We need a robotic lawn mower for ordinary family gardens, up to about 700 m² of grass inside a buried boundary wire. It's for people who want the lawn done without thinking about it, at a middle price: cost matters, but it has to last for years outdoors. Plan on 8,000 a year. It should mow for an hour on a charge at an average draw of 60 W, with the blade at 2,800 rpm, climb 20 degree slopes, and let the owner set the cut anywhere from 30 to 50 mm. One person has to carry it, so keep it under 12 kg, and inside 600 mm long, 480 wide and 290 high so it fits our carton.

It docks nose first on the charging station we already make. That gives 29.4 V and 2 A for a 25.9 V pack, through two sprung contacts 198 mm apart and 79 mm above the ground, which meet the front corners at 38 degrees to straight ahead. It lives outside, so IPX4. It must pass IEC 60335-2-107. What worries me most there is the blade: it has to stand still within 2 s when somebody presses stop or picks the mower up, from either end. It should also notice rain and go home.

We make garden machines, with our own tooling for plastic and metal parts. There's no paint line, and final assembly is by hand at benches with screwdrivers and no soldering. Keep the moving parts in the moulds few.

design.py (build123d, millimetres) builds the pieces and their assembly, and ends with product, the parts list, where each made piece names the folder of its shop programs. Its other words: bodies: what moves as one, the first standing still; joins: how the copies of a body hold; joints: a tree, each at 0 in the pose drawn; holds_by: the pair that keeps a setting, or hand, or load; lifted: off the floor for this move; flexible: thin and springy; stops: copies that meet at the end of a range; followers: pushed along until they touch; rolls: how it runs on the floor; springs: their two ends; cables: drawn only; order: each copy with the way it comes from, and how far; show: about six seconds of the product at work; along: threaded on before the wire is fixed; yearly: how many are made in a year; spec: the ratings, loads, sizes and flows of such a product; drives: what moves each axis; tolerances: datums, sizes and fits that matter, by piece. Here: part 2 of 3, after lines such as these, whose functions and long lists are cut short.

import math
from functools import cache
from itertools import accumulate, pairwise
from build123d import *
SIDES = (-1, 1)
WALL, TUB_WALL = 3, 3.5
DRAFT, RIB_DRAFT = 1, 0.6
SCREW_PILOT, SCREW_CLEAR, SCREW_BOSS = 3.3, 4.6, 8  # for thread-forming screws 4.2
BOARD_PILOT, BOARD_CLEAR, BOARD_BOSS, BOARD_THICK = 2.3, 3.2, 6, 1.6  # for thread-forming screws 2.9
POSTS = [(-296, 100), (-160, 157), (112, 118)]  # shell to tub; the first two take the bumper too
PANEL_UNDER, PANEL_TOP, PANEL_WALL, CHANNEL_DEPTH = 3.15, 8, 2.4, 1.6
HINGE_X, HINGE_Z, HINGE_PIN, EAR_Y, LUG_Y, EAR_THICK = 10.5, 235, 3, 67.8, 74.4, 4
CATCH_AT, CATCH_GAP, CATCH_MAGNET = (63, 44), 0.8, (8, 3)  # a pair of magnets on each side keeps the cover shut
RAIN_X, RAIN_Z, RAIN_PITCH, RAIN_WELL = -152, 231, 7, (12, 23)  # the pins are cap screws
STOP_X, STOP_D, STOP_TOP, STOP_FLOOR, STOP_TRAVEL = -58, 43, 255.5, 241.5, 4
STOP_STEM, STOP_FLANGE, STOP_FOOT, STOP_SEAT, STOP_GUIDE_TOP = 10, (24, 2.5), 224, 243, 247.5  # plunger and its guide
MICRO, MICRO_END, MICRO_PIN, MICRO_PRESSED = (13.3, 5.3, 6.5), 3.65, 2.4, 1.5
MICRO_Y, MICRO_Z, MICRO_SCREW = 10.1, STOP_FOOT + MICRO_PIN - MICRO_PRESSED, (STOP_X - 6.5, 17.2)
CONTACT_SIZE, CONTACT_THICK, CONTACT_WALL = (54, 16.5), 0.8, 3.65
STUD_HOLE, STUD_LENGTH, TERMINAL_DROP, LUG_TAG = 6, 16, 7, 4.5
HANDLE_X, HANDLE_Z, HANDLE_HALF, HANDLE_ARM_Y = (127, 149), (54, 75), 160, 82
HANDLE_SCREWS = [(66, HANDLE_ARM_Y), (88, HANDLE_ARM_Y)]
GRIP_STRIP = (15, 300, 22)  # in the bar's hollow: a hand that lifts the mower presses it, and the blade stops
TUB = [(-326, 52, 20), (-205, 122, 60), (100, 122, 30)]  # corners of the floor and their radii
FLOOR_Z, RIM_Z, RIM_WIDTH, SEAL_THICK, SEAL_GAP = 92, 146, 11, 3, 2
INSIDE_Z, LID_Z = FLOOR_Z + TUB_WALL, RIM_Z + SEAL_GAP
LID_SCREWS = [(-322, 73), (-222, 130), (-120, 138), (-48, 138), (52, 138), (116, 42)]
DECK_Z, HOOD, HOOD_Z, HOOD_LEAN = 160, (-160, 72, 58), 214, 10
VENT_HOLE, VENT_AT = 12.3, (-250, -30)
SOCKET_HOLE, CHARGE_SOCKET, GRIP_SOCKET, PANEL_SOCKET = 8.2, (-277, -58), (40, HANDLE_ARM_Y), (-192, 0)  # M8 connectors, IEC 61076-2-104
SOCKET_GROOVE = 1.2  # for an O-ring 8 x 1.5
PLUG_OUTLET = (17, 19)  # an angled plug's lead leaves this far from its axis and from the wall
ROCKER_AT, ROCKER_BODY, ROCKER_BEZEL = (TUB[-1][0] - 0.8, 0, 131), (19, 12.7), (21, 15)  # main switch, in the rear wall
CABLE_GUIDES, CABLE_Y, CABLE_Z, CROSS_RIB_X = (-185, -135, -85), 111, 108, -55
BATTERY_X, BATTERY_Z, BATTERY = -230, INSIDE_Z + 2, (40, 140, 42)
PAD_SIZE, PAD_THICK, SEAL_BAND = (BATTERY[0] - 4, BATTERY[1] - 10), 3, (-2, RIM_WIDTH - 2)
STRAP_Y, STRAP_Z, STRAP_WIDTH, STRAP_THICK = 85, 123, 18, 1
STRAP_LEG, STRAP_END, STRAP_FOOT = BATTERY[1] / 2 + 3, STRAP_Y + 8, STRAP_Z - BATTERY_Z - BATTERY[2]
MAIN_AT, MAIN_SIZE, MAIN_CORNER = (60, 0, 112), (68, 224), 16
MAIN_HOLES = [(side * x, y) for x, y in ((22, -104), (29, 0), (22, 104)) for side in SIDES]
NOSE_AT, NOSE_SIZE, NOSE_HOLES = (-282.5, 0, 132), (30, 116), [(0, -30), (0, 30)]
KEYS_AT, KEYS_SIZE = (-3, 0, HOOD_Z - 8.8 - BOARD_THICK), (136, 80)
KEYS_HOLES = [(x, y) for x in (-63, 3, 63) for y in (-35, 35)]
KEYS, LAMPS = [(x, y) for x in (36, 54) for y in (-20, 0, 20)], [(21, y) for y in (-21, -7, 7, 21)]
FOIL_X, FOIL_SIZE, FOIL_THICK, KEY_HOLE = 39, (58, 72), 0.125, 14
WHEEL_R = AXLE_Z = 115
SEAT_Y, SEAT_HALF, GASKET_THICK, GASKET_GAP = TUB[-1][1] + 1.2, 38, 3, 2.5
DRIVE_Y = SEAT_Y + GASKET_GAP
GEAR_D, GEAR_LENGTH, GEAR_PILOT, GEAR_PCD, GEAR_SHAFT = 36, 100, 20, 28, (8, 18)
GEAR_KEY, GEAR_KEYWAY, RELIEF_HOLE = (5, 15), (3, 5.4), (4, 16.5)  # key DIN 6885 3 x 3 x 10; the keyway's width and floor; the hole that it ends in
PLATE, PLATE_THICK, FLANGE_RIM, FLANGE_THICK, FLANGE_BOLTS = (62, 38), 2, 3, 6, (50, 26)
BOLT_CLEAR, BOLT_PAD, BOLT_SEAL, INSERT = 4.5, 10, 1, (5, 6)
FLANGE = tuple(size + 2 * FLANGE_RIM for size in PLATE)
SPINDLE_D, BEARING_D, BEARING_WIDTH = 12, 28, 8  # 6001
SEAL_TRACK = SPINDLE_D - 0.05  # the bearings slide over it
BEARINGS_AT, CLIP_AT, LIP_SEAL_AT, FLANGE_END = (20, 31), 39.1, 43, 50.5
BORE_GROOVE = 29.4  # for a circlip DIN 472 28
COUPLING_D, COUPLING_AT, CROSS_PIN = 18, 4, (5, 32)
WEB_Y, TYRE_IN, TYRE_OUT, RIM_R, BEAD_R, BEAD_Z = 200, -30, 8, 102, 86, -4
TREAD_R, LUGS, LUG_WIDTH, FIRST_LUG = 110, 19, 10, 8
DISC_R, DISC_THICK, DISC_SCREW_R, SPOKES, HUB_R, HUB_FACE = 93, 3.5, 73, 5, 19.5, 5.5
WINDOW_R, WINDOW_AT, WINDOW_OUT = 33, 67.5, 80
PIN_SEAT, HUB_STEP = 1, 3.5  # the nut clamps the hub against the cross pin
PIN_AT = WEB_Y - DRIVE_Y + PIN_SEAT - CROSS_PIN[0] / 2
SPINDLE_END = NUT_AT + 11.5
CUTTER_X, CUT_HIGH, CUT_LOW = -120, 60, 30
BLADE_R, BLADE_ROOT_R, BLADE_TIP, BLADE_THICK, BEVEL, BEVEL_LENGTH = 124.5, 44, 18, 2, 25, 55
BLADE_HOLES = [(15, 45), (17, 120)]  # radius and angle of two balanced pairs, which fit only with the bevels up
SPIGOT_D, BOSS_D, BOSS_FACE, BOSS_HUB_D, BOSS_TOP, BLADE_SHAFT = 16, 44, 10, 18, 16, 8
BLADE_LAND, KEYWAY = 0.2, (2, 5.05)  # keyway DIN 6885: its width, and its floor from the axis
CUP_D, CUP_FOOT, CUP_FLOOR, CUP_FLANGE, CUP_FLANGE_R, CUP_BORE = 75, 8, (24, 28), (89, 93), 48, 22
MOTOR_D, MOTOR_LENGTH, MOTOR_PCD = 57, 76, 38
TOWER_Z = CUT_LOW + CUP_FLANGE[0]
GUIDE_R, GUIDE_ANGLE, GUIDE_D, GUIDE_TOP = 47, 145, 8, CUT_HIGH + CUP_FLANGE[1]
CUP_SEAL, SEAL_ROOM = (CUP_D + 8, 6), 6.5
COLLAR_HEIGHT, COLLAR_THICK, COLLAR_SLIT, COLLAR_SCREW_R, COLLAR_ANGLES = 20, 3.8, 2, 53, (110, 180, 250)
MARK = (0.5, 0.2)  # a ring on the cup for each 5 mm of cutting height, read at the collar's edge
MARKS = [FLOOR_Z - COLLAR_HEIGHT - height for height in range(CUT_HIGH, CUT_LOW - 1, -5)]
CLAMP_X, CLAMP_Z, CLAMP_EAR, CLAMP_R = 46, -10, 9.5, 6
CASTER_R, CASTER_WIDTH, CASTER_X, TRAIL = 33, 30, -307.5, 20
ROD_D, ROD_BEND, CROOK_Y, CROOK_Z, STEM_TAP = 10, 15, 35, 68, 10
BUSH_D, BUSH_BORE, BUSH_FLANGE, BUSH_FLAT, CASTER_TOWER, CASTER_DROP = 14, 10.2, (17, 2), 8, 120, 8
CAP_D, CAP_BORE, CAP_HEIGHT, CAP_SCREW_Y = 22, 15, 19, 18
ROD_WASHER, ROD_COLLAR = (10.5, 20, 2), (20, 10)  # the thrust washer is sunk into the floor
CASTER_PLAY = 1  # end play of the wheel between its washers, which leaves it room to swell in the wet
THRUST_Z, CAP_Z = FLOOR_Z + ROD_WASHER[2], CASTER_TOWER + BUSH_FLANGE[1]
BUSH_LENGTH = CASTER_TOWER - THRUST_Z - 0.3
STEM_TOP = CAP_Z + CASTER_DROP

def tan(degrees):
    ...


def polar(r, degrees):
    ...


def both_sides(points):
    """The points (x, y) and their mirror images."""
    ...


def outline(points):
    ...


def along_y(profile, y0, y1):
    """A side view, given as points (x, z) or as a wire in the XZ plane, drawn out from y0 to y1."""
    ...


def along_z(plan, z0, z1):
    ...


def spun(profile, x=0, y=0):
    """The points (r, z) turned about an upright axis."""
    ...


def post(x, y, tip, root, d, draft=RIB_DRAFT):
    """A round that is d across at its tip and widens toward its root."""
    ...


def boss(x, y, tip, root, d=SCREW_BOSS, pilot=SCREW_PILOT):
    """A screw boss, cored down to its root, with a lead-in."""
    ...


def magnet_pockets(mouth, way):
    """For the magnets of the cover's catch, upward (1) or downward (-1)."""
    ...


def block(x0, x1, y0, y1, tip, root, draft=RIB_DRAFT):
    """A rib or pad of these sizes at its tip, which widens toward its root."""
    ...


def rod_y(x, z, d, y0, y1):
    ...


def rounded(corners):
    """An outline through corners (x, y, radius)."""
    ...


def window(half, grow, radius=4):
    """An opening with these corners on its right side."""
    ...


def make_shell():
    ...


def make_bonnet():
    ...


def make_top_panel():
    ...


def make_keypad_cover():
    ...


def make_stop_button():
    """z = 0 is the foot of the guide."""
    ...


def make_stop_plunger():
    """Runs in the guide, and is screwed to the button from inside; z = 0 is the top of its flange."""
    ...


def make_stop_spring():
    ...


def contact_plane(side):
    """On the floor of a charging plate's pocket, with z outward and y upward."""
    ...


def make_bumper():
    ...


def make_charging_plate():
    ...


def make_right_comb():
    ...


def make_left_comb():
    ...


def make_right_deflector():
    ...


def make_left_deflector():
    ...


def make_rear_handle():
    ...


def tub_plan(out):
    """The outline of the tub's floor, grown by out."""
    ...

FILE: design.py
def tub_body(inset, top):
    low = FLOOR_Z + inset
    return Solid.make_loft([tub_plan((z - FLOOR_Z) * tan(DRAFT) - inset).translate((0, 0, z)) for z in (low, top)], ruled=True)


def rim(ears):
    """The rim's outline, with an ear round each of these screws."""
    edge = tub_plan(0)
    with BuildSketch() as sketch:
        add(Face(tub_plan(RIM_WIDTH)))
        for x, y in both_sides(ears):
            near = edge.closest_points(Vertex(x, y, 0))[0]
            SlotCenterPoint(((x + near.X) / 2, (y + near.Y) / 2), (x, y), 17 if (x, y) in both_sides(POSTS) else 12)
    return sketch.sketch


def around_cutter(r, angles):
    return [(CUTTER_X + x, y) for x, y in (polar(r, a) for a in angles)]


def on_board(at, holes):
    return [(at[0] + x, at[1] + y) for x, y in holes]


def blind_bosses():
    """Screws that go up into the floor."""
    return around_cutter(COLLAR_SCREW_R, COLLAR_ANGLES) + both_sides(HANDLE_SCREWS)


def flange_bolts():
    return [(a * FLANGE_BOLTS[0] / 2, b * FLANGE_BOLTS[1] / 2) for a in SIDES for b in SIDES]


def drive_holes(side):
    """For a gearmotor and for the inserts of its flange."""
    return [rod_y(x, AXLE_Z + z, d, side * (SEAT_Y - 7), side * (DRIVE_Y + 1)) for x, z, d in [(0, 0, GEAR_D + 1.5), *((x, z, INSERT[0]) for x, z in flange_bolts())]]


def rocker_seat():
    """The main switch's hole, and a recess that thins the wall for its catches."""
    x, y, z = ROCKER_AT
    return [Solid.make_box(deep, wide, high, Plane((x + start, y - wide / 2, z - high / 2)))
            for start, deep, (wide, high) in ((-4, 4, [size + 0.2 for size in ROCKER_BODY]), (0, 4, [size + 3 for size in ROCKER_BEZEL]))]


@cache
def make_chassis_tub():
    root, bore = INSIDE_Z - 0.5, CUP_D / 2 + 0.25
    (long, wide), groove = (size / 2 + 0.6 for size in BATTERY[:2]), CUP_SEAL[0] / 2
    front, back = BATTERY_X - long - 0.9, BATTERY_X + long + 0.9  # walls of the battery's pocket
    with BuildPart() as tub:
        add(tub_body(0, RIM_Z))
        extrude(rim(LID_SCREWS + POSTS).moved(Pos(0, 0, RIM_Z - WALL)), WALL, dir=(0, 0, 1))
        with Locations((0, 0, FLOOR_Z)):  # seats of the wheel drives
            Box(2 * SEAT_HALF, 2 * SEAT_Y, RIM_Z - FLOOR_Z - 1, align=(Align.CENTER, Align.CENTER, Align.MIN))
        add([rod_y(x, AXLE_Z + z, BOLT_PAD, -DRIVE_Y, DRIVE_Y) for x, z in flange_bolts()])  # pads that set the gasket's squeeze
        add(tub_body(TUB_WALL, RIM_Z + 2), mode=Mode.SUBTRACT)
        # floor ribs, battery pocket, towers of the cutting unit and the caster
        ribs = [(-298, front, 18), (back, CUTTER_X - 32, 18), (back, -25, 60), (back, -25, 102)]
        add([block(x0, x1, y - 0.9, y + 0.9, INSIDE_Z + 7, root) for x0, x1, y0 in ribs for y in (-y0, y0)])
        add([block(x - 0.8, x + 0.8, -y, y, INSIDE_Z + 6, root) for x, y in ((front, 92.5), (back, 114), (CROSS_RIB_X, 102))])
        add([block(x - 1, x + 1, side * (CABLE_Y - 9), side * (TUB[-1][1] - 2), CABLE_Z + 6, root) for x, side in both_sides([(x, 1) for x in CABLE_GUIDES])])
        add([block(x - 2, x + 2, y - 3.3, y + 3.3, CABLE_Z - 3, CABLE_Z + 7) for x, y in both_sides([(x, CABLE_Y) for x in CABLE_GUIDES])], mode=Mode.SUBTRACT)
        add([block(BATTERY_X + s * long, BATTERY_X + s * (long + 1.8), -wide - 1.8, wide + 1.8, INSIDE_Z + 16, root) for s in SIDES])
        add([block(BATTERY_X - long - 1, BATTERY_X + long + 1, s * wide, s * (wide + 1.8), INSIDE_Z + 15, root) for s in SIDES])
        add(spun([(30, root), (groove + WALL, root), (groove + WALL - 0.1, FLOOR_Z + SEAL_ROOM + 2), (bore + WALL + 0.2, FLOOR_Z + SEAL_ROOM + 4),
                  (bore + WALL, TOWER_Z), (30, TOWER_Z)], CUTTER_X))
        add([post(CASTER_X, 0, CASTER_TOWER, root, CAP_D), post(CASTER_X, 0, INSIDE_Z + 2, root, CAP_D, 45)])
        add([block(CASTER_X - 0.9, CASTER_X + 0.9, 3 - CAP_SCREW_Y, CAP_SCREW_Y - 3, CASTER_TOWER - 2, root),
             block(TUB[0][0] + 2, front, -0.9, 0.9, CASTER_TOWER - 2, root)])
        # screw bosses
        add([post(x, y, FLOOR_Z + 14, root, SCREW_BOSS) for x, y in blind_bosses()])
        add([post(x, y, RIM_Z - 12, RIM_Z - 1, SCREW_BOSS) for x, y in both_sides(LID_SCREWS)])
        add([post(x, y, LID_Z, RIM_Z - 1, SCREW_BOSS) for x, y in both_sides(LID_SCREWS)])
        add([boss(x, y, TOWER_Z, root) for x, y in around_cutter(GUIDE_R, [GUIDE_ANGLE])])
        add([boss(x, side * y, z, root) for x, y, z in ((BATTERY_X, STRAP_Y, STRAP_Z), (CASTER_X, CAP_SCREW_Y, CAP_Z)) for side in SIDES])
        add([boss(x, y, MAIN_AT[2], root, BOARD_BOSS, BOARD_PILOT) for x, y in on_board(MAIN_AT, MAIN_HOLES)])
        for x, y in on_board(NOSE_AT, NOSE_HOLES):  # cored from both ends
            add([boss(x, y, NOSE_AT[2], INSIDE_Z + 15, BOARD_BOSS, BOARD_PILOT), post(x, y, INSIDE_Z + 15, root, BOARD_BOSS + 1)])
            add(post(x, y, INSIDE_Z + 12.5, FLOOR_Z, BOARD_BOSS / 2), mode=Mode.SUBTRACT)
        # bores and holes
        add(spun([(0, FLOOR_Z), (groove + 0.5, FLOOR_Z), (groove + 0.05, FLOOR_Z + 0.5), (groove - 0.05, FLOOR_Z + SEAL_ROOM), (bore + 0.2, FLOOR_Z + SEAL_ROOM),
                  (bore, TOWER_Z - 0.8), (bore + 0.8, TOWER_Z), (0, TOWER_Z)], CUTTER_X), mode=Mode.SUBTRACT)
        add([post(CASTER_X, 0, THRUST_Z, CASTER_TOWER, BUSH_D), post(CASTER_X, 0, THRUST_Z, FLOOR_Z, ROD_WASHER[1] + 1.2, 5)], mode=Mode.SUBTRACT)
        add([post(x, y, FLOOR_Z + 11.5, FLOOR_Z, SCREW_PILOT - 0.25) for x, y in blind_bosses()], mode=Mode.SUBTRACT)
        add([post(x, y, LID_Z - 11.5, LID_Z, SCREW_PILOT - 0.25) for x, y in both_sides(LID_SCREWS)], mode=Mode.SUBTRACT)
        with Locations(*((x, y, RIM_Z) for x, y in both_sides(POSTS))):
            Cylinder(SCREW_CLEAR / 2, 3 * WALL, mode=Mode.SUBTRACT)
        with Locations((*CHARGE_SOCKET, FLOOR_Z), (*GRIP_SOCKET, FLOOR_Z)):
            Cylinder(SOCKET_HOLE / 2, 3 * WALL, mode=Mode.SUBTRACT)
        add([hole for side in SIDES for hole in drive_holes(side)] + rocker_seat(), mode=Mode.SUBTRACT)
    return tub.part


@cache
def make_lid_gasket():
    with BuildPart() as gasket:
        with BuildSketch():
            add(Face(tub_plan(SEAL_BAND[1])))
            add(Face(tub_plan(SEAL_BAND[0])), mode=Mode.SUBTRACT)
        extrude(amount=SEAL_THICK, dir=(0, 0, 1))
    return gasket.part


@cache
def lid_body(inset):
    """Deck and hood of the lid as a full body, this far inside its outer face."""
    front, back, half = HOOD
    hood = [window([(front, half), (back, half)], (HOOD_Z - z) * tan(HOOD_LEAN) - inset, 14).translate((0, 0, z)) for z in (DECK_Z - 8, HOOD_Z - inset)]
    with BuildPart() as body:
        add(Solid.make_loft([tub_plan(-3 - inset - (z - RIM_Z) * tan(2)).translate((0, 0, z)) for z in (RIM_Z - 2 - inset, DECK_Z - inset)], ruled=True))
        add(Solid.make_loft(hood, ruled=True))
    return body.part


@cache
def make_chassis_lid():
    with BuildPart() as lid:
        add(lid_body(0))
        split(bisect_by=Plane.XY.offset(LID_Z))
        extrude(rim(LID_SCREWS).moved(Pos(0, 0, LID_Z)), WALL, dir=(0, 0, 1))
        add(Solid.make_loft([tub_plan(out).translate((0, 0, z)) for out, z in ((-3.8, RIM_Z - 3), (-2.9, LID_Z))], ruled=True))  # lip that locates it
        add(lid_body(TUB_WALL), mode=Mode.SUBTRACT)
        add([post(x, y, HOOD_Z - TUB_WALL / 2, HOOD_Z - TUB_WALL, BOARD_BOSS - 2) for x, y in on_board(KEYS_AT, KEYS_HOLES)], mode=Mode.SUBTRACT)
        add([boss(x, y, KEYS_AT[2] + BOARD_THICK, HOOD_Z - TUB_WALL / 2, BOARD_BOSS, BOARD_PILOT) for x, y in on_board(KEYS_AT, KEYS_HOLES)])
        add([post(x, y, HOOD_Z - CATCH_MAGNET[1] - 2, HOOD_Z - 1, CATCH_MAGNET[0] + 3) for x, y in both_sides([CATCH_AT])])
        add(magnet_pockets(HOOD_Z, -1), mode=Mode.SUBTRACT)
        for places, z, d in ((both_sides(LID_SCREWS), LID_Z, SCREW_CLEAR), (KEYS, HOOD_Z, KEY_HOLE), (LAMPS, HOOD_Z, 3),
                             ([PANEL_SOCKET], DECK_Z, SOCKET_HOLE), ([VENT_AT], DECK_Z, VENT_HOLE)):
            with Locations(*((x, y, z) for x, y in places)):
                Cylinder(d / 2, 3 * WALL, mode=Mode.SUBTRACT)
    return lid.part


def flat(size, radius, thick, holes=(), d=0):
    with BuildPart() as piece:
        with BuildSketch():
            RectangleRounded(*size, radius)
            if holes:
                with Locations(*holes):
                    Circle(d / 2, mode=Mode.SUBTRACT)
        extrude(amount=thick)
    return piece.part


@cache
def make_keypad_foil():
    return flat(FOIL_SIZE, 5, FOIL_THICK)


@cache
def make_battery_pad():
    return flat(PAD_SIZE, 3, PAD_THICK)


@cache
def make_main_board():
    return flat(MAIN_SIZE, MAIN_CORNER, BOARD_THICK, MAIN_HOLES, BOARD_CLEAR)


@cache
def make_nose_board():
    return flat(NOSE_SIZE, 3, BOARD_THICK, NOSE_HOLES, BOARD_CLEAR)


@cache
def make_keypad_board():
    return flat(KEYS_SIZE, 3, BOARD_THICK, KEYS_HOLES, BOARD_CLEAR)


@cache
def make_battery_strap():
    """A hat section along x; z = 0 is the underside of its back."""
    t, leg, foot = STRAP_THICK, STRAP_LEG, STRAP_FOOT
    with BuildPart() as strap:
        with BuildSketch(Plane.XZ) as section:
            Polygon((0, 0), (leg, 0), (leg, foot), (STRAP_END, foot), (STRAP_END, foot + t), (leg + t, foot + t), (leg + t, t), (0, t), align=None)
            for corner, radius in (((leg, 0), t), ((leg + t, foot + t), t), ((leg + t, t), 2 * t), ((leg, foot), 2 * t)):
                fillet(section.vertices().sort_by_distance(corner)[0], radius)
            mirror(about=Plane.YZ)
        extrude(amount=STRAP_WIDTH / 2, both=True)
        with Locations(*((side * STRAP_Y, 0, foot) for side in SIDES)):
            Cylinder(SCREW_CLEAR / 2, 4, mode=Mode.SUBTRACT)
    return strap.part


# ---------------------------------------------------------------- wheel drives and wheels

def gear_screws():
    return [polar(GEAR_PCD / 2, 45 + 90 * k) for k in range(4)]


@cache
def make_motor_plate():
    with BuildPart() as plate:
        with BuildSketch():
            RectangleRounded(*PLATE, 5)
            Circle(GEAR_PILOT / 2 + 0.1, mode=Mode.SUBTRACT)
            with Locations(*gear_screws()):
                Circle(1.7, mode=Mode.SUBTRACT)
            with Locations(*flange_bolts()):
                Circle(BOLT_CLEAR / 2, mode=Mode.SUBTRACT)
        extrude(amount=PLATE_THICK)
    return plate.part


@cache
def make_flange_gasket():
    with BuildPart() as gasket:
        with BuildSketch():
            RectangleRounded(*FLANGE, 8)
            Circle(GEAR_D / 2 + 0.5, mode=Mode.SUBTRACT)
            with Locations(*flange_bolts()):
                Circle(BOLT_PAD / 2 + 0.5, mode=Mode.SUBTRACT)
        extrude(amount=GASKET_THICK)
    return gasket.part


FLANGE_MOUTH, FLANGE_WAIST = GEAR_PCD / 2 + 3.4, BEARING_D / 2 - 2


def flange_casting():
    seat, shoulder = BEARING_D / 2, BEARINGS_AT[0]
    with BuildPart() as flange:
        with BuildSketch():
            RectangleRounded(*FLANGE, 8)
        extrude(amount=FLANGE_THICK, taper=2)
        add(spun([(0, 5), (FLANGE_MOUTH + 3.4, 5), (seat + 4, 11), (seat + 3.3, FLANGE_END), (0, FLANGE_END)]))
        gusset = along_y([(10, 5), (PLATE[0] / 2 + 1, 5), (PLATE[0] / 2 + 1, 7), (seat + 2, 36), (10, 36)], -3, 3)
        add((gusset & block(0, 40, -1, 1, 37, 4, 1.5)).rotate(Axis.Z, turn) for turn in (0, 180))
        with BuildSketch():
            RectangleRounded(PLATE[0] + 0.45, PLATE[1] + 0.45, 5)
        extrude(amount=PLATE_THICK, taper=3, mode=Mode.SUBTRACT)
        add(spun([(0, 0), (FLANGE_MOUTH + 0.3, 0), (FLANGE_MOUTH, 5), (seat + 0.5, 9), (seat, shoulder - 4), (FLANGE_WAIST + 0.1, shoulder - 2.5),
                  (FLANGE_WAIST, shoulder + 0.4), (seat - 1, shoulder + 0.4), (seat - 0.25, FLANGE_END), (0, FLANGE_END)]), mode=Mode.SUBTRACT)
        add([post(x, y, FLANGE_THICK, 0, BOLT_CLEAR, 2) for x, y in flange_bolts()], mode=Mode.SUBTRACT)
    return flange.part


@cache
def make_bearing_flange():
    seat, shoulder, groove = BEARING_D / 2 - 0.005, BEARINGS_AT[0], (CLIP_AT, CLIP_AT + 1.5)
    with BuildPart() as flange:
        add(flange_casting())
        with BuildSketch(Plane.XZ):
            Polygon((0, shoulder), (seat, shoulder), (seat, groove[0]), (BORE_GROOVE / 2, groove[0]), (BORE_GROOVE / 2, groove[1]), (seat, groove[1]),
                    (seat, FLANGE_END - 0.5), (seat + 0.5, FLANGE_END), (0, FLANGE_END), align=None)
        revolve(axis=Axis.Z, mode=Mode.SUBTRACT)
    return flange.part


SPINDLE_SHOULDER, SPINDLE_BORE = WEB_Y - DRIVE_Y + HUB_STEP - 0.6, 15
SPINDLE = [(COUPLING_D / 2 - 0.5, COUPLING_AT), (COUPLING_D / 2, COUPLING_AT + 0.5), (COUPLING_D / 2, BEARINGS_AT[0] - 1),
           (COUPLING_D / 2 - 1, BEARINGS_AT[0]), (SPINDLE_D / 2, BEARINGS_AT[0]), (SPINDLE_D / 2, CLIP_AT + 2), (SEAL_TRACK / 2, CLIP_AT + 3),
           (SEAL_TRACK / 2, SPINDLE_SHOULDER - 1), (SEAL_TRACK / 2 - 0.5, SPINDLE_SHOULDER), (4, SPINDLE_SHOULDER), (4, SPINDLE_END - 0.8), (3.2, SPINDLE_END)]


@cache
def make_spindle():
    with BuildPart() as spindle:
        with BuildSketch(Plane.XZ):
            bore = GEAR_SHAFT[0] / 2 + 0.01
            Polygon((0, COUPLING_AT + SPINDLE_BORE + bore / tan(59)), (bore, COUPLING_AT + SPINDLE_BORE), (bore, COUPLING_AT + 0.4), (bore + 0.4, COUPLING_AT),
                    *SPINDLE, (0, SPINDLE_END), align=None)
            with Locations((SPINDLE_D / 2, CLIP_AT + 0.55)):  # groove for a circlip DIN 471 12
                Rectangle(0.5, 1.1, mode=Mode.SUBTRACT)
            with Locations((4, SPINDLE_SHOULDER + 1)):  # relief of the M8 thread
                Rectangle(1.7, 2, mode=Mode.SUBTRACT)
        revolve(axis=Axis.Z)
        Box(*GEAR_KEYWAY[::-1], GEAR_KEY[1] + 1, align=(Align.MIN, Align.CENTER, Align.MIN), mode=Mode.SUBTRACT)
        with Locations((COUPLING_D / 2, 0, RELIEF_HOLE[1])):
            Cylinder(RELIEF_HOLE[0] / 2, COUPLING_D, rotation=(0, 90, 0), mode=Mode.SUBTRACT)
        with Locations((0, 0, PIN_AT)):
            Cylinder(CROSS_PIN[0] / 2, 20, rotation=(0, 90, 0), mode=Mode.SUBTRACT)
    return spindle.part


def disc_screws():
    return [polar(DISC_SCREW_R, 90 + 360 / SPOKES * k) for k in range(SPOKES)]


def wheel_dish(inset):
    """Web and rim of the wheel body as a full body, this far inside its outer face."""
    low = TYRE_IN + 1.5 - inset
    return spun([(0, low), (RIM_R - inset + (BEAD_Z - low) * tan(DRAFT), low), (RIM_R - inset, BEAD_Z - inset), (BEAD_R - inset, BEAD_Z - inset),
                 (BEAD_R - 0.5 - inset, -inset), (0, -inset)])


def rim_keys(play):
    key = block(RIM_R - 1.5, RIM_R + 1.5 + 3 * play, -1.2 - play, 1.2 + play, BEAD_Z - 2, TYRE_IN + 1.5 - 10 * play, DRAFT)
    return [key.rotate(Axis.Z, FIRST_LUG + 360 / LUGS * k) for k in range(LUGS)]


@cache
def make_wheel_body():
    root, roof, slot, bore = 0.5 - WALL, HUB_FACE - WALL, CROSS_PIN[0] / 2 + 0.05, SEAL_TRACK / 2 + 0.05
    with BuildPart() as wheel:
        add(wheel_dish(0))
        add([wheel_dish(WALL), post(0, 0, 1, -WALL, 2 * HUB_R - WALL)], mode=Mode.SUBTRACT)
        add(rim_keys(0))
        add(spun([(HUB_R - 2.6, -20), (HUB_R - 0.2, -20), (HUB_R, -1), (HUB_R - 0.2, HUB_FACE + 0.5), (HUB_R - 0.9, HUB_FACE + 1.2), (HUB_R - 2.2, HUB_FACE + 1.2),
                  (HUB_R - 3.4, HUB_FACE), (0, HUB_FACE), (0, roof), (HUB_R - 3, roof)]))  # hub, which centres the disc
        add(post(0, 0, -22, roof + 0.5, SPINDLE_D + 5.5))
        add([block(2 - HUB_R, HUB_R - 2, side * (slot + 0.2), side * (slot + 2.6), -14, roof + 0.5) for side in SIDES])
        add(block(2 - HUB_R, HUB_R - 2, -slot - 1, slot + 1, PIN_SEAT - slot, roof + 0.5))
        rib = block(HUB_R - 1, RIM_R - 1.5, -0.9, 0.9, -19, root) - along_y([(BEAD_R - 1.5, BEAD_Z - 1.5), (110, BEAD_Z - 1.5), (110, 0), (BEAD_R - 1.5, 0)], -5, 5)
        add([rib.rotate(Axis.Z, 90 + 180 / SPOKES * k) for k in range(2 * SPOKES)])
        add([post(x, y, -14.5, root, SCREW_BOSS) for x, y in disc_screws()])
        add([post(x, y, -12, 0, SCREW_PILOT - 0.25) for x, y in disc_screws()], mode=Mode.SUBTRACT)
        with BuildSketch(Plane.YZ):  # slot with a round floor, which the cross pin lies in over its whole length
            with Locations((0, PIN_SEAT - slot)):
                Circle(slot)
                Trapezoid(2 * slot + 44 * tan(RIB_DRAFT), 22, 90 - RIB_DRAFT, align=(Align.CENTER, Align.MAX))
        extrude(amount=CROSS_PIN[1] / 2 + 0.3, both=True, mode=Mode.SUBTRACT)
        add(spun([(0, -22), (bore + 0.5, -22), (bore, -21.5), (bore, HUB_STEP), (4.2, HUB_STEP), (4.2, HUB_FACE), (0, HUB_FACE)]), mode=Mode.SUBTRACT)
    return wheel.part


@cache
def make_wheel_disc():
    with BuildSketch() as opening:
        with Locations((0, -WINDOW_AT)):
            Circle(WINDOW_R - 1.5)
        Circle(WINDOW_OUT - 1.5, mode=Mode.INTERSECT)
    with BuildSketch(Plane.XY.offset(DISC_THICK)) as mouth:
        with Locations((0, -WINDOW_AT)):
            Circle(WINDOW_R + 0.5)
        Circle(WINDOW_OUT + 0.5, mode=Mode.INTERSECT)
    bevelled = Solid.make_loft([opening.wire(), mouth.sketch.wire()], ruled=True)
    with BuildPart() as disc:
        with BuildSketch(Plane.XZ):
            with BuildLine():
                TangentArc((WINDOW_OUT + 3, DISC_THICK), (DISC_R, 1.5), tangent=(1, 0))
                Polyline((DISC_R, 1.5), (DISC_R, 0), (HUB_R + 0.2, 0), (HUB_R + 0.2, 2), (HUB_R + 1.4, DISC_THICK), (WINDOW_OUT + 3, DISC_THICK))
            make_face()
        revolve(axis=Axis.Z)
        with PolarLocations(0, SPOKES):
            add(bevelled, mode=Mode.SUBTRACT)
        with Locations(*((x, y, DISC_THICK) for x, y in disc_screws())):
            CounterBoreHole(SCREW_CLEAR / 2, 4.6, 1.5)
    return disc.part


@cache
def make_tyre():
    lug = along_z([(TREAD_R - 4, -LUG_WIDTH / 2 - 1), (WHEEL_R + 1, 0.7 - LUG_WIDTH / 2), (WHEEL_R + 1, LUG_WIDTH / 2 - 0.7), (TREAD_R - 4, LUG_WIDTH / 2 + 1)], -40, 20)
    lug &= spun([(100, TYRE_IN + 1), (WHEEL_R - 2, TYRE_IN + 1), (WHEEL_R, TYRE_IN + 3), (WHEEL_R, TYRE_OUT - 1), (WHEEL_R - 0.8, TYRE_OUT - 0.2), (100, TYRE_OUT - 0.2)])
    with BuildPart() as tyre:
        with BuildSketch(Plane.XZ) as section:
            Polygon((BEAD_R + 0.1, BEAD_Z), (RIM_R - 0.2, BEAD_Z), (RIM_R + 0.2, TYRE_IN), (TREAD_R, TYRE_IN), (TREAD_R, TYRE_OUT), (DISC_R + 6, TYRE_OUT),
                    (DISC_R + 1, 2.5), (DISC_R + 0.5, 0.4), (BEAD_R + 0.1, 0.4), align=None)  # the disc squeezes the bead
            for corner, radius in (((TREAD_R, TYRE_IN), 2.5), ((TREAD_R, TYRE_OUT), 1.5), ((DISC_R + 6, TYRE_OUT), 8)):
                fillet(section.vertices().sort_by_distance(corner)[0], radius)
        revolve(axis=Axis.Z)
        with PolarLocations(0, LUGS, FIRST_LUG):
            add(lug)
        add(rim_keys(0.2), mode=Mode.SUBTRACT)
    return tyre.part


# ---------------------------------------------------------------- cutting unit

def blade_arm():
    """One arm's corners: the heel and the point of its tip, and the root ahead of it."""
    return [(BLADE_R - 8, -BLADE_TIP / 2), (math.sqrt(BLADE_R ** 2 - (BLADE_TIP / 2) ** 2), BLADE_TIP / 2), polar(BLADE_ROOT_R, 45)]


def blade_corners():
    turned = [(Vector(*p).rotate(Axis.Z, 90 * k), r) for k in range(4) for p, r in zip(blade_arm(), (1.5, 1, 8))]
    return [(p.X, p.Y, r) for p, r in turned]


def blade_edges():
    """The four cutting edges, each from past the tip inward."""
    point, root = (Vector(*p) for p in blade_arm()[1:])
    way = (root - point).normalized()
    return [[(point + way * s).rotate(Axis.Z, 90 * k) for s in (-5, BEVEL_LENGTH)] for k in range(4)]


def blade_screws():
    return [polar(r, angle + turn) for r, angle in BLADE_HOLES for turn in (0, 180)]


@cache
def make_star_blade():
    with BuildPart() as blade:
        with BuildSketch():
            add(Face(rounded(blade_corners())))
            Circle(SPIGOT_D / 2 + 0.1, mode=Mode.SUBTRACT)
            with Locations(*blade_screws()):
                Circle(2.75, mode=Mode.SUBTRACT)
        extrude(amount=BLADE_THICK, dir=(0, 0, 1))
        for start, end in blade_edges():
            inward = Vector(0, 0, 1).cross(end - start).normalized()
            wedge = [start + inward * s + Vector(0, 0, z) for s, z in ((-1, BLADE_LAND - tan(BEVEL)), (6, BLADE_LAND + 6 * tan(BEVEL)), (-1, 4))]
            add(Solid.extrude(Face(outline(wedge)), end - start), mode=Mode.SUBTRACT)
    return blade.part


BLADE_BOSS = [(SPIGOT_D / 2 - 0.4, 0.2), (SPIGOT_D / 2, 0.6), (SPIGOT_D / 2, BLADE_THICK), (BOSS_D / 2 - 0.5, BLADE_THICK), (BOSS_D / 2, BLADE_THICK + 0.5),
              (BOSS_D / 2, BOSS_FACE - 0.5), (BOSS_D / 2 - 0.5, BOSS_FACE), (BOSS_HUB_D / 2, BOSS_FACE), (BOSS_HUB_D / 2, BOSS_TOP - 0.5), (BOSS_HUB_D / 2 - 0.5, BOSS_TOP)]


@cache
def make_blade_boss():
    bore = BLADE_SHAFT / 2 + 0.01
    with BuildPart() as hub:
        with BuildSketch(Plane.XZ):
            Polygon((bore, BLADE_BOSS[0][1]), *BLADE_BOSS, (bore + 0.3, BOSS_TOP), (bore, BOSS_TOP - 0.3), align=None)
        revolve(axis=Axis.Z)
        Box(*KEYWAY[::-1], 40, align=(Align.MIN, Align.CENTER, Align.CENTER), mode=Mode.SUBTRACT)
        with Locations(*blade_screws()):
            Hole(2.5)
    return hub.part


def motor_screws():
    return [polar(MOTOR_PCD / 2, 90 * k) for k in range(4)]


def cup_body(stock):
    """The motor cup, with this much stock on its sliding face and in its bore."""
    r, (under, floor), (flange, top) = CUP_D / 2, CUP_FLOOR, CUP_FLANGE
    outside = [(r + stock, CUP_FOOT), (r + 3.8 * stock, flange)] if stock else [(r - 0.6, CUP_FOOT), (r, CUP_FOOT + 1.5), (r, flange)]
    seat = CUP_BORE / 2
    bore = [(seat - 3 * stock, floor), (seat - stock, under - 7)] if stock else [(seat, floor), (seat, under - 6.5), (seat + 0.5, under - 7)]
    with BuildPart() as cup:
        with BuildSketch(Plane.XZ) as section:
            Polygon((r - 2.9, CUP_FOOT), *outside, (CUP_FLANGE_R, flange), (CUP_FLANGE_R - 0.2, top), (r - 2.4, top), (r - 3.8, floor), *bore,
                    (CUP_BORE / 2 + 2.8, under - 7), (CUP_BORE / 2 + 3.3, under), (r - 3.7, under), align=None)
            fillet([section.vertices().sort_by_distance(p)[0] for p in ((r - 3.8, floor), (r - 3.7, under), (CUP_BORE / 2 + 3.3, under))], 1)
        revolve(axis=Axis.Z)
        add(block(CUP_FLANGE_R - 3, CUP_FLANGE_R, -6, 6, top, flange, 0.5))  # pad for the gate
        with BuildSketch(Plane.XY.offset(flange)):  # notch that runs on the guide sleeve
            SlotCenterPoint(polar(GUIDE_R + 4, GUIDE_ANGLE), polar(GUIDE_R, GUIDE_ANGLE), GUIDE_D + 0.4)
        extrude(amount=top - flange, taper=-4, mode=Mode.SUBTRACT)
    return cup.part


@cache
def make_motor_cup():
    with BuildPart() as cup:
        add(cup_body(0))
        with BuildSketch(Plane.XZ), Locations(*((CUP_D / 2, z) for z in MARKS)):
            Rectangle(2 * MARK[1], MARK[0])
        revolve(axis=Axis.Z, mode=Mode.SUBTRACT)
        with Locations(*((x, y, CUP_FLOOR[0]) for x, y in motor_screws())):
            Cylinder(2.25, 12, mode=Mode.SUBTRACT)
    return cup.part


def clamp_hole():
    return Solid.make_cone(2.9, 2.66, 24, Plane((CLAMP_X, -12, CLAMP_Z), z_dir=(0, 1, 0)))


@cache
def make_guide_collar():
    """A slit collar under the floor; z = 0 is the floor's underside."""
    bore, low, slit = CUP_D / 2 + 0.03, -COLLAR_HEIGHT, COLLAR_SLIT / 2
    outer = bore + COLLAR_THICK
    with BuildPart() as collar:
        add(post(0, 0, low, 0, 2 * outer))
        with BuildSketch():
            Circle(outer + 4)
            Rectangle(80, 120, align=(Align.MAX, Align.CENTER), mode=Mode.INTERSECT)
            for angle in COLLAR_ANGLES:
                SlotCenterPoint(polar(COLLAR_SCREW_R - 5, angle), polar(COLLAR_SCREW_R, angle), 13)
        extrude(amount=-WALL)
        side_view = [(30, 1), (30, CLAMP_Z), (CLAMP_X - 7, CLAMP_Z), (CLAMP_X - 2.5, CLAMP_Z - 5.3), (CLAMP_X + 3, CLAMP_Z - 5.3),
                     (CLAMP_X + 9, CLAMP_Z), (CLAMP_X + 9, 1)]
        add(block(bore - 2, CLAMP_X + CLAMP_R, -slit - CLAMP_EAR, slit + CLAMP_EAR, CLAMP_Z - CLAMP_R, 0) & along_y(side_view, -20, 20))  # ears
        add(block(bore - 2, CLAMP_X + CLAMP_R, slit, slit + CLAMP_EAR + 6, CLAMP_Z + 4.2, CLAMP_Z + 7.2))  # keeps the nut from turning
        add([block(outer - 0.8, CLAMP_X + 3, side * (slit + 2.4), side * (slit + CLAMP_EAR - 2.4), CLAMP_Z + 4.5, 0) for side in SIDES], mode=Mode.SUBTRACT)
        add(spun([(0, low), (bore + 0.7, low), (bore + 0.1, low + 0.7), (bore, low / 2), (bore + 0.1, -0.4), (bore + 0.5, 0), (0, 0)]), mode=Mode.SUBTRACT)
        add(block(30, 70, -slit, slit, 0, low), mode=Mode.SUBTRACT)
        add(clamp_hole(), mode=Mode.SUBTRACT)
        with PolarLocations(COLLAR_SCREW_R, len(COLLAR_ANGLES), COLLAR_ANGLES[0], COLLAR_ANGLES[-1] - COLLAR_ANGLES[0], endpoint=True):
            Cylinder(SCREW_CLEAR / 2, 3 * WALL, mode=Mode.SUBTRACT)
    return collar.part


# ---------------------------------------------------------------- caster

AXLE_END = CASTER_WIDTH / 2 + 6
STEM_PATH = [(0, 0, STEM_TOP), (0, 0, CROOK_Z), (0, CROOK_Y, CROOK_Z), (TRAIL, CROOK_Y, CASTER_R), (TRAIL, -AXLE_END, CASTER_R)]


@cache
def make_caster_stem():
    with BuildPart() as stem:
        corners, edges = [Vector(p) for p in STEM_PATH], []
        for a, b, c in zip(corners, corners[1:], corners[2:]):
            back, on = (a - b).normalized() * ROD_BEND, (c - b).normalized() * ROD_BEND
            edges += [Edge.make_line(edges[-1] @ 1 if edges else a, b + back), Edge.make_tangent_arc(b + back, -back, b + on)]
        with BuildSketch(Plane.XY.offset(STEM_TOP)):
            Circle(ROD_D / 2)
        sweep(path=Wire([*edges, Edge.make_line(edges[-1] @ 1, corners[-1])]))
        chamfer([e for e in stem.edges().filter_by(GeomType.CIRCLE) if min((e.arc_center - corners[k]).length for k in (0, -1)) < 0.01], 0.5)
        with Locations(STEM_PATH[0]):
            Hole(2, STEM_TAP)
            Hole(1.65, STEM_TAP + 2)
    return stem.part


@cache
def make_caster_bush():
    """z = 0 is under its flange, and its shank points up."""
    (flange, thick), bore, tip, grow = BUSH_FLANGE, BUSH_BORE / 2, BUSH_D / 2 - 0.05, BUSH_LENGTH * tan(RIB_DRAFT)
    with BuildPart() as bush:
        with BuildSketch(Plane.XZ):
            Polygon((bore, -thick), (flange / 2, -thick), (flange / 2, 0), (tip + grow, 0), (tip, BUSH_LENGTH - 0.6), (tip - 0.4, BUSH_LENGTH),
                    (bore + 0.4, BUSH_LENGTH), (bore, BUSH_LENGTH - 0.4), align=None)
        revolve(axis=Axis.Z)
        split(bisect_by=Plane.YZ.offset(BUSH_FLAT), keep=Keep.BOTTOM)  # keeps the gate's scar off the O-ring
    return bush.part


@cache
def make_caster_cap():
    """Shuts the dry room over the stem's magnet, and holds the bush down; z = 0 is its underside."""
    with BuildPart() as cap:
        with BuildSketch():
            Circle(CAP_D / 2 + 1)
            SlotCenterToCenter(2 * CAP_SCREW_Y, 11, rotation=90)
        extrude(amount=WALL)
        add(post(0, 0, CAP_HEIGHT, 1, CAP_BORE + 3.2))
        add(post(0, 0, CAP_HEIGHT - 1.8, 0, CAP_BORE - 0.3), mode=Mode.SUBTRACT)
        with Locations(*both_sides([(0, CAP_SCREW_Y)])):
            Cylinder(SCREW_CLEAR / 2, 3 * WALL, mode=Mode.SUBTRACT)
    return cap.part

@cache
def make_caster_wheel():
    r, half, bore = CASTER_R, CASTER_WIDTH / 2, ROD_D / 2 + 0.12
    with BuildPart() as wheel:
        with BuildSketch(Plane.XZ) as section:
            Polygon((0, -half), (8.2, -half), (8.6, half - 5), (15.5, half - 5), (18, half - 3), (r - 3.8, half - 3), (r - 3.3, -half), (r - 0.8, -half), (r, 0),
                    (r - 0.8, half), (16.5, half), (14.3, half - 2.2), (9.6, half - 2.2), (9, half), (0, half), align=None)
            for corner, radius in (((r - 0.8, half), 5), ((r - 3.8, half - 3), 2), ((r, 0), 150), ((r - 0.8, -half), 1.5)):
                fillet(section.vertices().sort_by_distance(corner)[0], radius)
        revolve(axis=Axis.Z)
        with PolarLocations(0, 6):
            add(block(7.5, r - 2.5, -0.7, 0.7, 3 - half, half - 2.6))
        add([post(0, 0, 0, side * half, 2 * bore) for side in SIDES], mode=Mode.SUBTRACT)
    return wheel.part


# ---------------------------------------------------------------- bought parts
# They have their outer sizes, without balls, grooves, teeth or springs, and seals are drawn unsqueezed

def turned(profile):
    with BuildPart() as piece:
        with BuildSketch(Plane.XZ):
            Polygon(*profile, align=None)
        revolve(axis=Axis.Z)
    return piece.part


@cache
def make_ring(bore, outside, thick):
    return turned([(bore / 2, 0), (outside / 2, 0), (outside / 2, thick), (bore / 2, thick)])


@cache
def make_tapping_screw(d, length):
    head, height = round(1.9 * d, 1), round(0.83 * d, 2)
    with BuildPart() as screw:
        add(turned([(0, -length), (0.1 * d, -length), (d / 2, 0.8 * d - length), (d / 2, 0), (head / 2, 0), (head / 2, 0.55 * height),
                    (0.32 * head, height), (0, height)]))
        with BuildSketch(Plane.XY.offset(height)):
            Rectangle(0.52 * head, 0.13 * head)
            Rectangle(0.13 * head, 0.52 * head)
        extrude(amount=-0.5 * height, mode=Mode.SUBTRACT)
    return screw.part


@cache
def make_cap_screw(d, length, head, key):
    with BuildPart() as screw:
        add(turned([(0, -length), (0.38 * d, -length), (d / 2, 0.12 * d - length), (d / 2, 0), (head / 2, 0), (head / 2, 0.9 * d), (0.45 * head, d), (0, d)]))
        with BuildSketch(Plane.XY.offset(d)):
            RegularPolygon(key / 2, 6, major_radius=False)
        extrude(amount=-0.55 * d, mode=Mode.SUBTRACT)
    return screw.part


@cache
def make_set_screw(d, length):
    with BuildPart() as screw:
        add(turned([(0, -length), (0.38 * d, -length), (d / 2, 0.12 * d - length), (d / 2, 0), (0, 0)]))
        with BuildSketch():
            RegularPolygon(d / 4, 6, major_radius=False)
        extrude(amount=-0.39 * d, mode=Mode.SUBTRACT)
    return screw.part


@cache
def make_nut(d, flats, thick, insert=0):
    with BuildPart() as nut:
        with BuildSketch():
            RegularPolygon(flats / 2, 6, major_radius=False)
        extrude(amount=thick)
        add(spun([(0, 0), (flats / 2, 0), (0.6 * flats, 0.08 * flats), (0.6 * flats, thick - 0.08 * flats), (flats / 2, thick), (0, thick)]), mode=Mode.INTERSECT)
        if insert:
            add(spun([(0, thick), (0.47 * flats, thick), (0.47 * flats, thick + insert / 2), (0.4 * flats, thick + insert), (0, thick + insert)]))
        Cylinder(d / 2, 40, mode=Mode.SUBTRACT)
    return nut.part


@cache
def make_dowel(d, length, edge):
    return turned([(0, 0), (d / 2 - edge, 0), (d / 2, edge), (d / 2, length - edge), (d / 2 - edge, length), (0, length)])


@cache
def make_circlip(bore, outside, thick, gap):
    with BuildPart() as clip:
        add(make_ring(bore, outside, thick))
        Box(outside, gap, 3 * thick, align=(Align.MIN, Align.CENTER, Align.CENTER), mode=Mode.SUBTRACT)
    return clip.part


@cache
def make_lip_seal(shaft, outside, wide):
    r, out = shaft / 2, outside / 2
    return turned([(r + 1, wide), (out, wide), (out, 0), (out - 1.5, 0), (out - 1.5, wide - 1.5), (r + 2, wide - 1.5), (r + 2, 1), (r, 1), (r, 2)])


@cache
def make_o_ring(bore, cord):
    with BuildPart() as ring:
        Torus((bore + cord) / 2, cord / 2)
    return ring.part


@cache
def make_u_ring(rod, outside, high):
    """Its lips point down."""
    r, out, middle = rod / 2, outside / 2, (rod + outside) / 4
    return turned([(r - 0.3, 0.3), (r + 0.5, 0), (middle - 0.4, high / 2), (middle + 0.4, high / 2), (out - 0.5, 0), (out + 0.3, 0.3), (out - 0.2, high - 2.5),
                   (out - 0.2, high), (r + 0.2, high), (r + 0.2, high - 2.5)])


@cache
def make_socket():
    """z = 0 is the wall's outer face."""
    with BuildPart() as socket:
        add(turned([(0, -4), (2.6, -4), (2.6, -7.5), (4, -7.5), (4, 10.5), (3.5, 11), (0, 11)]))
        with BuildSketch():
            RegularPolygon(6.5, 6, major_radius=False)
        extrude(amount=3)
        add(make_ring(8, 11.8, SOCKET_GROOVE), mode=Mode.SUBTRACT)
    return socket.part


@cache
def make_plug():
    """As it sits on its socket, with the lead toward +x."""
    reach, high = PLUG_OUTLET
    with BuildPart() as plug:
        add(turned([(4, 4), (5, 4), (5, 13), (4.7, 13), (4.7, high + 3.5), (3.5, high + 4.7), (0, high + 4.7), (0, 11), (4, 11)]))
        with BuildSketch(Plane.YZ), Locations((0, high)):
            Circle(4)
        extrude(amount=reach, taper=2)
    return plug.part


@cache
def make_micro_switch():
    """Its pin stands out toward -z, on the axis."""
    with BuildPart() as case:
        with Locations((MICRO_END, 0)):
            Box(*MICRO, align=(Align.MAX, Align.CENTER, Align.MIN))
        add(spun([(0, 0), (1.05, 0), (1.05, 1), (1.55, 1), (1.55, 4.1), (0, 4.1)]), mode=Mode.SUBTRACT)
    return case.part


@cache
def make_micro_switch_pin():
    tip, foot = MICRO_PRESSED - MICRO_PIN, 1 + MICRO_PRESSED
    return turned([(0, tip), (0.6, tip), (1, tip + 0.4), (1, foot), (1.5, foot), (1.5, foot + 1), (0, foot + 1)])


ROCKER_THROW, ROCKER_PIVOT = 24, 1


@cache
def make_main_switch():
    """z = 0 is the face that it sits on; a sprung catch at each end holds it."""
    end = ROCKER_BODY[0] / 2
    with BuildPart() as case:
        Box(*ROCKER_BEZEL, 2, align=(Align.CENTER, Align.CENTER, Align.MIN))
        Box(*ROCKER_BODY, 11, align=(Align.CENTER, Align.CENTER, Align.MAX))
        with Locations((0, 0, -11)), GridLocations(7, 0, 2, 1):
            Box(0.8, 4.8, 6, align=(Align.CENTER, Align.CENTER, Align.MAX))
        for side in SIDES:
            add(along_y([(side * x, z) for x, z in ((end - 1.6, -0.5), (end, -0.5), (end, -9.5), (end - 1.6, -9.5))], -3.5, 3.5), mode=Mode.SUBTRACT)
            add(along_y([(side * x, z) for x, z in ((end - 0.7, -9.5), (end, -9.5), (end + 0.6, -3), (end + 0.6, -2.15), (end - 0.7, -2.15))], -3, 3))
        with Locations((0, 0, -3)):
            Box(14.6, 10.2, 6, align=(Align.CENTER, Align.CENTER, Align.MIN), mode=Mode.SUBTRACT)
        add(rod_y(0, ROCKER_PIVOT, 1.3, -6, 6), mode=Mode.SUBTRACT)
    return case.part


@cache
def make_main_switch_rocker():
    """About its pivot."""
    with BuildPart() as rocker:
        add(along_y([(-6.6, -2), (6.6, -2), (6.6, 2.8), (0, 2), (-6.6, 2.8)], -5, 5))
        add(rod_y(0, 0, 1.2, -5.9, 5.9))
    return rocker.part


@cache
def make_grip_strip():
    """A hollow rubber section round the contact strip; z = 0 is its foot, and it hangs down."""
    wide, long, high = GRIP_STRIP
    with BuildPart() as strip:
        with BuildSketch(Plane.XZ) as section:
            Rectangle(wide, high, align=(Align.CENTER, Align.MAX))
            fillet(section.vertices().group_by(Axis.Y)[0], 7)
            fillet(section.vertices().group_by(Axis.Y)[-1], 3.8)
            with Locations((0, 7.5 - high)):
                Circle(5, mode=Mode.SUBTRACT)
        extrude(amount=long / 2, both=True)
    return strip.part


@cache
def make_insert():
    return turned([(2, 0), (INSERT[0] / 2, 0), (INSERT[0] / 2, -INSERT[1]), (2, -INSERT[1])])


@cache
def make_ring_terminal():
    """Its barrel is angled, and stands TERMINAL_DROP beside the hole."""
    with BuildPart() as terminal:
        with BuildSketch():
            Circle(4)
            Rectangle(3.6, TERMINAL_DROP, align=(Align.CENTER, Align.MIN))
            Circle(2.15, mode=Mode.SUBTRACT)
        extrude(amount=0.8)
        add(spun([(0, 0), (2.2, 0), (2.2, 9), (1.5, 9), (1.5, 2), (0, 2)], 0, TERMINAL_DROP))
    return terminal.part


@cache
def make_solder_lug():
    """Its tag is bent up, LUG_TAG beside the hole."""
    with BuildPart() as lug:
        with BuildSketch():
            Circle(2.8)
            Rectangle(LUG_TAG, 3, align=(Align.MAX, Align.CENTER))
            Circle(1.35, mode=Mode.SUBTRACT)
        extrude(amount=0.4)
        with Locations((-LUG_TAG, 0, 0)):
            Box(0.4, 3, 6, align=(Align.MIN, Align.CENTER, Align.MIN))
    return lug.part


@cache
def make_vent():
    with BuildPart() as vent:
        add(turned([(3, -8), (6, -8), (6, 1), (7.5, 1), (7.5, 6), (6.5, 7), (0, 7), (0, 4), (3, 4)]))
        with BuildSketch():
            RegularPolygon(8, 6, major_radius=False)
            Circle(3, mode=Mode.SUBTRACT)
        extrude(amount=3)
    return vent.part


@cache
def make_weld_stud():
    return turned([(0, 0), (2.75, 0), (2.75, -0.8), (2, -0.8), (2, 0.5 - STUD_LENGTH), (1.6, -STUD_LENGTH), (0, -STUD_LENGTH)])


@cache
def make_shaft_collar():
    with BuildPart() as collar:
        add(make_ring(ROD_D + 0.06, *ROD_COLLAR))
        add(rod_y(0, ROD_COLLAR[1] / 2, 5, 0, -ROD_COLLAR[0]), mode=Mode.SUBTRACT)
    return collar.part


@cache
def make_push_on_clip():
    return turned([(ROD_D / 2 - 0.02, 1.3), (ROD_D / 2 - 0.02, 1), (6.6, 0), (9.2, 0), (9.2, 0.3), (6.7, 0.3)])


@cache
def make_gearmotor():
    r, shaft = GEAR_D / 2, GEAR_SHAFT[0] / 2 + 0.1
    with BuildPart() as case:
        add(turned([(shaft, -12), (shaft, PLATE_THICK), (GEAR_PILOT / 2, PLATE_THICK), (GEAR_PILOT / 2, 0), (r, 0), (r, -45), (r - 0.6, -45), (r - 0.6, -48), (r, -48),
                    (r, 8 - GEAR_LENGTH), (r - 1, 8 - GEAR_LENGTH), (r - 1, 1 - GEAR_LENGTH), (r - 2, -GEAR_LENGTH), (0, -GEAR_LENGTH), (0, -12)]))
        with Locations(*gear_screws()):
            Cylinder(1.5, 14, mode=Mode.SUBTRACT)
    return case.part


@cache
def make_gearmotor_shaft():
    d, length = GEAR_SHAFT
    with BuildPart() as shaft:
        add(turned([(0, -11.9), (d / 2, -11.9), (d / 2, length - 0.5), (d / 2 - 0.5, length), (0, length)]))
        with Locations((GEAR_KEYWAY[1] - 0.2, 0, GEAR_KEY[0])):
            Box(GEAR_KEYWAY[0], GEAR_KEYWAY[0] - 0.02, GEAR_KEY[1] - GEAR_KEY[0], align=(Align.MAX, Align.CENTER, Align.MIN))
    return shaft.part


@cache
def make_blade_motor():
    r, length = MOTOR_D / 2, MOTOR_LENGTH
    with BuildPart() as case:
        add(turned([(5.1, 14), (5.1, -2), (CUP_BORE / 2 - 0.03, -2), (CUP_BORE / 2 - 0.03, 0), (r, 0), (r, 9), (r - 0.8, 9), (r - 0.8, length - 12), (r, length - 12),
                    (r, length - 2), (r - 2, length), (0, length), (0, 14)]))
        with Locations(*motor_screws()):
            Cylinder(2, 16, mode=Mode.SUBTRACT)
    return case.part


@cache
def make_blade_motor_shaft():
    r, face = BLADE_SHAFT / 2, CUP_FLOOR[1]
    with BuildPart() as shaft:
        add(turned([(0, 11), (2, 11), (2, 1), (r - 0.4, 1), (r, 1.4), (r, BOSS_TOP), (5, BOSS_TOP), (5, face + 13.9), (0, face + 13.9)]))
        with Locations((2.9, 0, 3)):  # parallel key DIN 6885 2 x 2 x 12
            Box(1.95, 1.98, 12, align=(Align.MIN, Align.CENTER, Align.MIN))
    return shaft.part


@cache
def make_battery():
    with BuildPart() as pack:
        Box(*BATTERY, align=(Align.CENTER, Align.CENTER, Align.MIN))
        fillet(pack.edges().filter_by(Axis.Y), 7)
    return pack.part


# ---------------------------------------------------------------- where things go

DOWN = Rot(180, 0, 0)
# along the axle, z outward: the left one first
DRIVES = [Rot(0, 0, turn) * Pos(0, -DRIVE_Y, AXLE_Z) * Rot(90, 0, 0) for turn in (0, 180)]
WHEELS = [drive * Pos(0, 0, WEB_Y - DRIVE_Y) for drive in DRIVES]
CUTTER = Pos(CUTTER_X, 0, CUT_HIGH)
COLLAR = Pos(CUTTER_X, 0, FLOOR_Z)
GUIDE = Pos(*around_cutter(GUIDE_R, [GUIDE_ANGLE])[0])
CASTER = Pos(CASTER_X, 0, 0)
CASTER_AXLE = CASTER * Pos(TRAIL, 0, CASTER_R) * Rot(90, 0, 0)
CASTER_CHEEKS = [CASTER_AXLE * turn * Pos(0, 0, (CASTER_WIDTH + CASTER_PLAY) / 2) for turn in (DOWN, Rot())]  # z away from the wheel: the one at the bend first
CONTACTS = [contact_plane(side).location for side in SIDES]
STOP = Pos(STOP_X, 0, STOP_FOOT)
RAIN = [Pos(RAIN_X, k * RAIN_PITCH, RAIN_Z) for k in (-1, 0, 1)]
BOLTS = [drive * Pos(x, y) for drive in DRIVES for x, y in flange_bolts()]
SOCKETS = [Pos(*PANEL_SOCKET, DECK_Z) * Rot(0, 0, 180), Pos(*CHARGE_SOCKET, FLOOR_Z) * Rot(0, 180, 0), Pos(*GRIP_SOCKET, FLOOR_Z) * DOWN]
MICROS = [Pos(STOP_X, side * MICRO_Y, MICRO_Z) for side in SIDES]
ROCKER = Plane(ROCKER_AT, x_dir=(0, 1, 0), z_dir=(1, 0, 0)).location
GRIP = Pos(sum(HANDLE_X) / 2, 0, HANDLE_Z[1] - WALL)
VENT = Pos(*VENT_AT, DECK_Z)
TERMINALS = [at * Pos(0, 0, -CONTACT_WALL - 4) * DOWN for at in CONTACTS]
BATTERY_TOP = BATTERY_Z + BATTERY[2]


def up_into(places, z):
    return [Pos(x, y, z) * DOWN for x, y in places]


def down_into(places, z):
    return [Pos(x, y, z) for x, y in places]


if __name__ == "__main__":
    screw, long_screw, guide_screw, board_screw = (make_tapping_screw(*size) for size in ((4.2, 13), (4.2, 16), (4.2, 50), (2.9, 8)))
    washer_4, washer_5, washer_8, washer_10 = make_ring(4.3, 9, 0.8), make_ring(5.3, 10, 1), make_ring(8.4, 16, 1.6), make_ring(*ROD_WASHER)
    socket, plug = make_socket(), make_plug()
    lock_nut_4, small_nut, bolt_seal = make_nut(4, 7, 3.2, 1.8), make_nut(2.5, 5, 2), make_ring(4.5, 7, BOLT_SEAL)
    assembly = Compound(children=[
        Location() * make_chassis_tub(),  # Chassis tub-1
        Pos(0, 0, RIM_Z + (SEAL_GAP - SEAL_THICK) / 2) * make_lid_gasket(),  # Lid gasket-1
        Location() * make_chassis_lid(),  # Chassis lid-1
        Location() * make_shell(),  # Shell-1
        Location() * make_bonnet(),  # Bonnet-1
        Location() * make_top_panel(),  # Top panel-1
        Location() * make_keypad_cover(),  # Keypad cover-1
        *[Pos(HINGE_X, side * EAR_Y, HINGE_Z) * Rot(-90 * side, 0, 0) * make_dowel(HINGE_PIN, 12, 0.3) for side in SIDES],  # Hinge pin
        *[Pos(x, y, z) * make_dowel(*CATCH_MAGNET, 0.15) for z in (HOOD_Z - CATCH_MAGNET[1], HOOD_Z + CATCH_GAP) for x, y in both_sides([CATCH_AT])],  # Catch magnet
        STOP * make_stop_button(),  # Stop button-1
        Pos(STOP_X, 0, STOP_FLOOR) * make_stop_spring(),  # Stop spring-1
        STOP * make_stop_plunger(),  # Stop plunger-1
        Pos(STOP_X, 0, STOP_SEAT - 2) * DOWN * make_tapping_screw(2.9, 9.5),  # Stop screw-1
        *[at * make_micro_switch() for at in MICROS],  # Stop switch
        *[at * make_micro_switch_pin() for at in MICROS],  # Stop switch pin
        *[at * make_ring(4.3, 12, 1) for at in up_into(both_sides([MICRO_SCREW]), MICRO_Z)],  # Stop switch washer
        *[at * screw for at in up_into(both_sides([MICRO_SCREW]), MICRO_Z - 1)],  # Stop switch screw
        *[at * Pos(0, 0, 9) * make_cap_screw(2.5, 16, 4.5, 2) for at in RAIN],  # Rain pin
        *[at * Pos(0, 0, z) * small_nut for z in (0, -PANEL_WALL - 2.4) for at in RAIN],  # Rain pin nut
        *[at * Pos(0, 0, -PANEL_WALL) * DOWN * make_solder_lug() for at in RAIN],  # Rain pin lug
        Location() * make_bumper(),  # Bumper-1
        *[at * make_charging_plate() for at in CONTACTS],  # Charging plate
        *[at * Pos(0, 0, -0.01) * make_weld_stud() for at in CONTACTS],  # Charging stud
        *[at * Pos(0, 0, -CONTACT_WALL) * DOWN * washer_4 for at in CONTACTS],  # Charging washer
        *[at * Pos(0, 0, -3.2) * make_nut(4, 7, 3.2) for at in TERMINALS],  # Stud nut
        *[at * make_ring_terminal() for at in TERMINALS],  # Charging terminal
        *[at * Pos(0, 0, 0.8) * lock_nut_4 for at in TERMINALS],  # Charging nut
        Location() * make_left_comb(),  # Left comb-1
        Location() * make_right_comb(),  # Right comb-1
        Location() * make_left_deflector(),  # Left deflector-1
        Location() * make_right_deflector(),  # Right deflector-1
        Location() * make_rear_handle(),  # Rear handle-1
        GRIP * make_grip_strip(),  # Grip strip-1
        *[at * make_gearmotor() for at in DRIVES],  # Wheel gearmotor
        *[at * make_gearmotor_shaft() for at in DRIVES],  # Wheel gearmotor shaft
        *[at * make_motor_plate() for at in DRIVES],  # Motor plate
        *[at * Pos(x, y, PLATE_THICK) * make_cap_screw(3, 8, 5.5, 2.5) for at in DRIVES for x, y in gear_screws()],  # Gearmotor screw, thread lock
        *[at * Pos(0, 0, -(GASKET_GAP + GASKET_THICK) / 2) * make_flange_gasket() for at in DRIVES],  # Flange gasket
        *[at * make_bearing_flange() for at in DRIVES],  # Bearing flange
        *[at * Pos(0, 0, z) * make_ring(17.3, BEARING_D, BEARING_WIDTH) for at in DRIVES for z in BEARINGS_AT],  # Bearing outer ring
        *[at * Pos(0, 0, z) * make_ring(SPINDLE_D, 17.1, BEARING_WIDTH) for at in DRIVES for z in BEARINGS_AT],  # Bearing inner ring
        *[at * make_spindle() for at in DRIVES],  # Spindle
        *[at * Pos(0, 0, CLIP_AT) * make_circlip(SPINDLE_D - 0.5, 15.4, 1, 1.6) for at in DRIVES],  # Spindle circlip
        *[at * Pos(0, 0, CLIP_AT) * make_circlip(24, BORE_GROOVE, 1.2, 6) for at in DRIVES],  # Bore circlip
        *[at * Pos(0, 0, BEARINGS_AT[0] + BEARING_WIDTH) * make_ring(22, 27.9, 3) for at in DRIVES],  # Bearing spacer
        *[at * Pos(0, 0, BEARINGS_AT[0] + BEARING_WIDTH) * make_ring(12.1, 16, 3) for at in DRIVES],  # Inner spacer
        *[at * Pos(0, 0, LIP_SEAL_AT) * make_lip_seal(SEAL_TRACK, BEARING_D, 7) for at in DRIVES],  # Spindle seal
        *[at * Pos(-CROSS_PIN[1] / 2, 0, PIN_AT) * Rot(0, 90, 0) * make_dowel(*CROSS_PIN, 0.5) for at in DRIVES],  # Cross pin
        *[at * Pos(0, 0, FLANGE_THICK) * bolt_seal for at in BOLTS],  # Flange bolt seal
        *[at * Pos(0, 0, FLANGE_THICK + BOLT_SEAL) * make_cap_screw(4, 16, 7, 3) for at in BOLTS],  # Flange bolt, thread lock
        *[at * make_insert() for at in BOLTS],  # Flange insert
        *[at * make_wheel_body() for at in WHEELS],  # Wheel body
        *[at * make_tyre() for at in WHEELS],  # Tyre
        *[at * make_wheel_disc() for at in WHEELS],  # Wheel disc
        *[at * Pos(x, y, DISC_THICK - 1.5) * screw for at in WHEELS for x, y in disc_screws()],  # Disc screw
        *[at * Pos(0, 0, HUB_FACE) * washer_8 for at in WHEELS],  # Wheel washer
        *[at * Pos(0, 0, HUB_FACE + 1.6) * make_nut(8, 13, 6.8, 2.4) for at in WHEELS],  # Wheel nut
        CUTTER * make_motor_cup(),  # Motor cup-1
        CUTTER * Pos(0, 0, CUP_FLOOR[1]) * make_blade_motor(),  # Blade motor-1
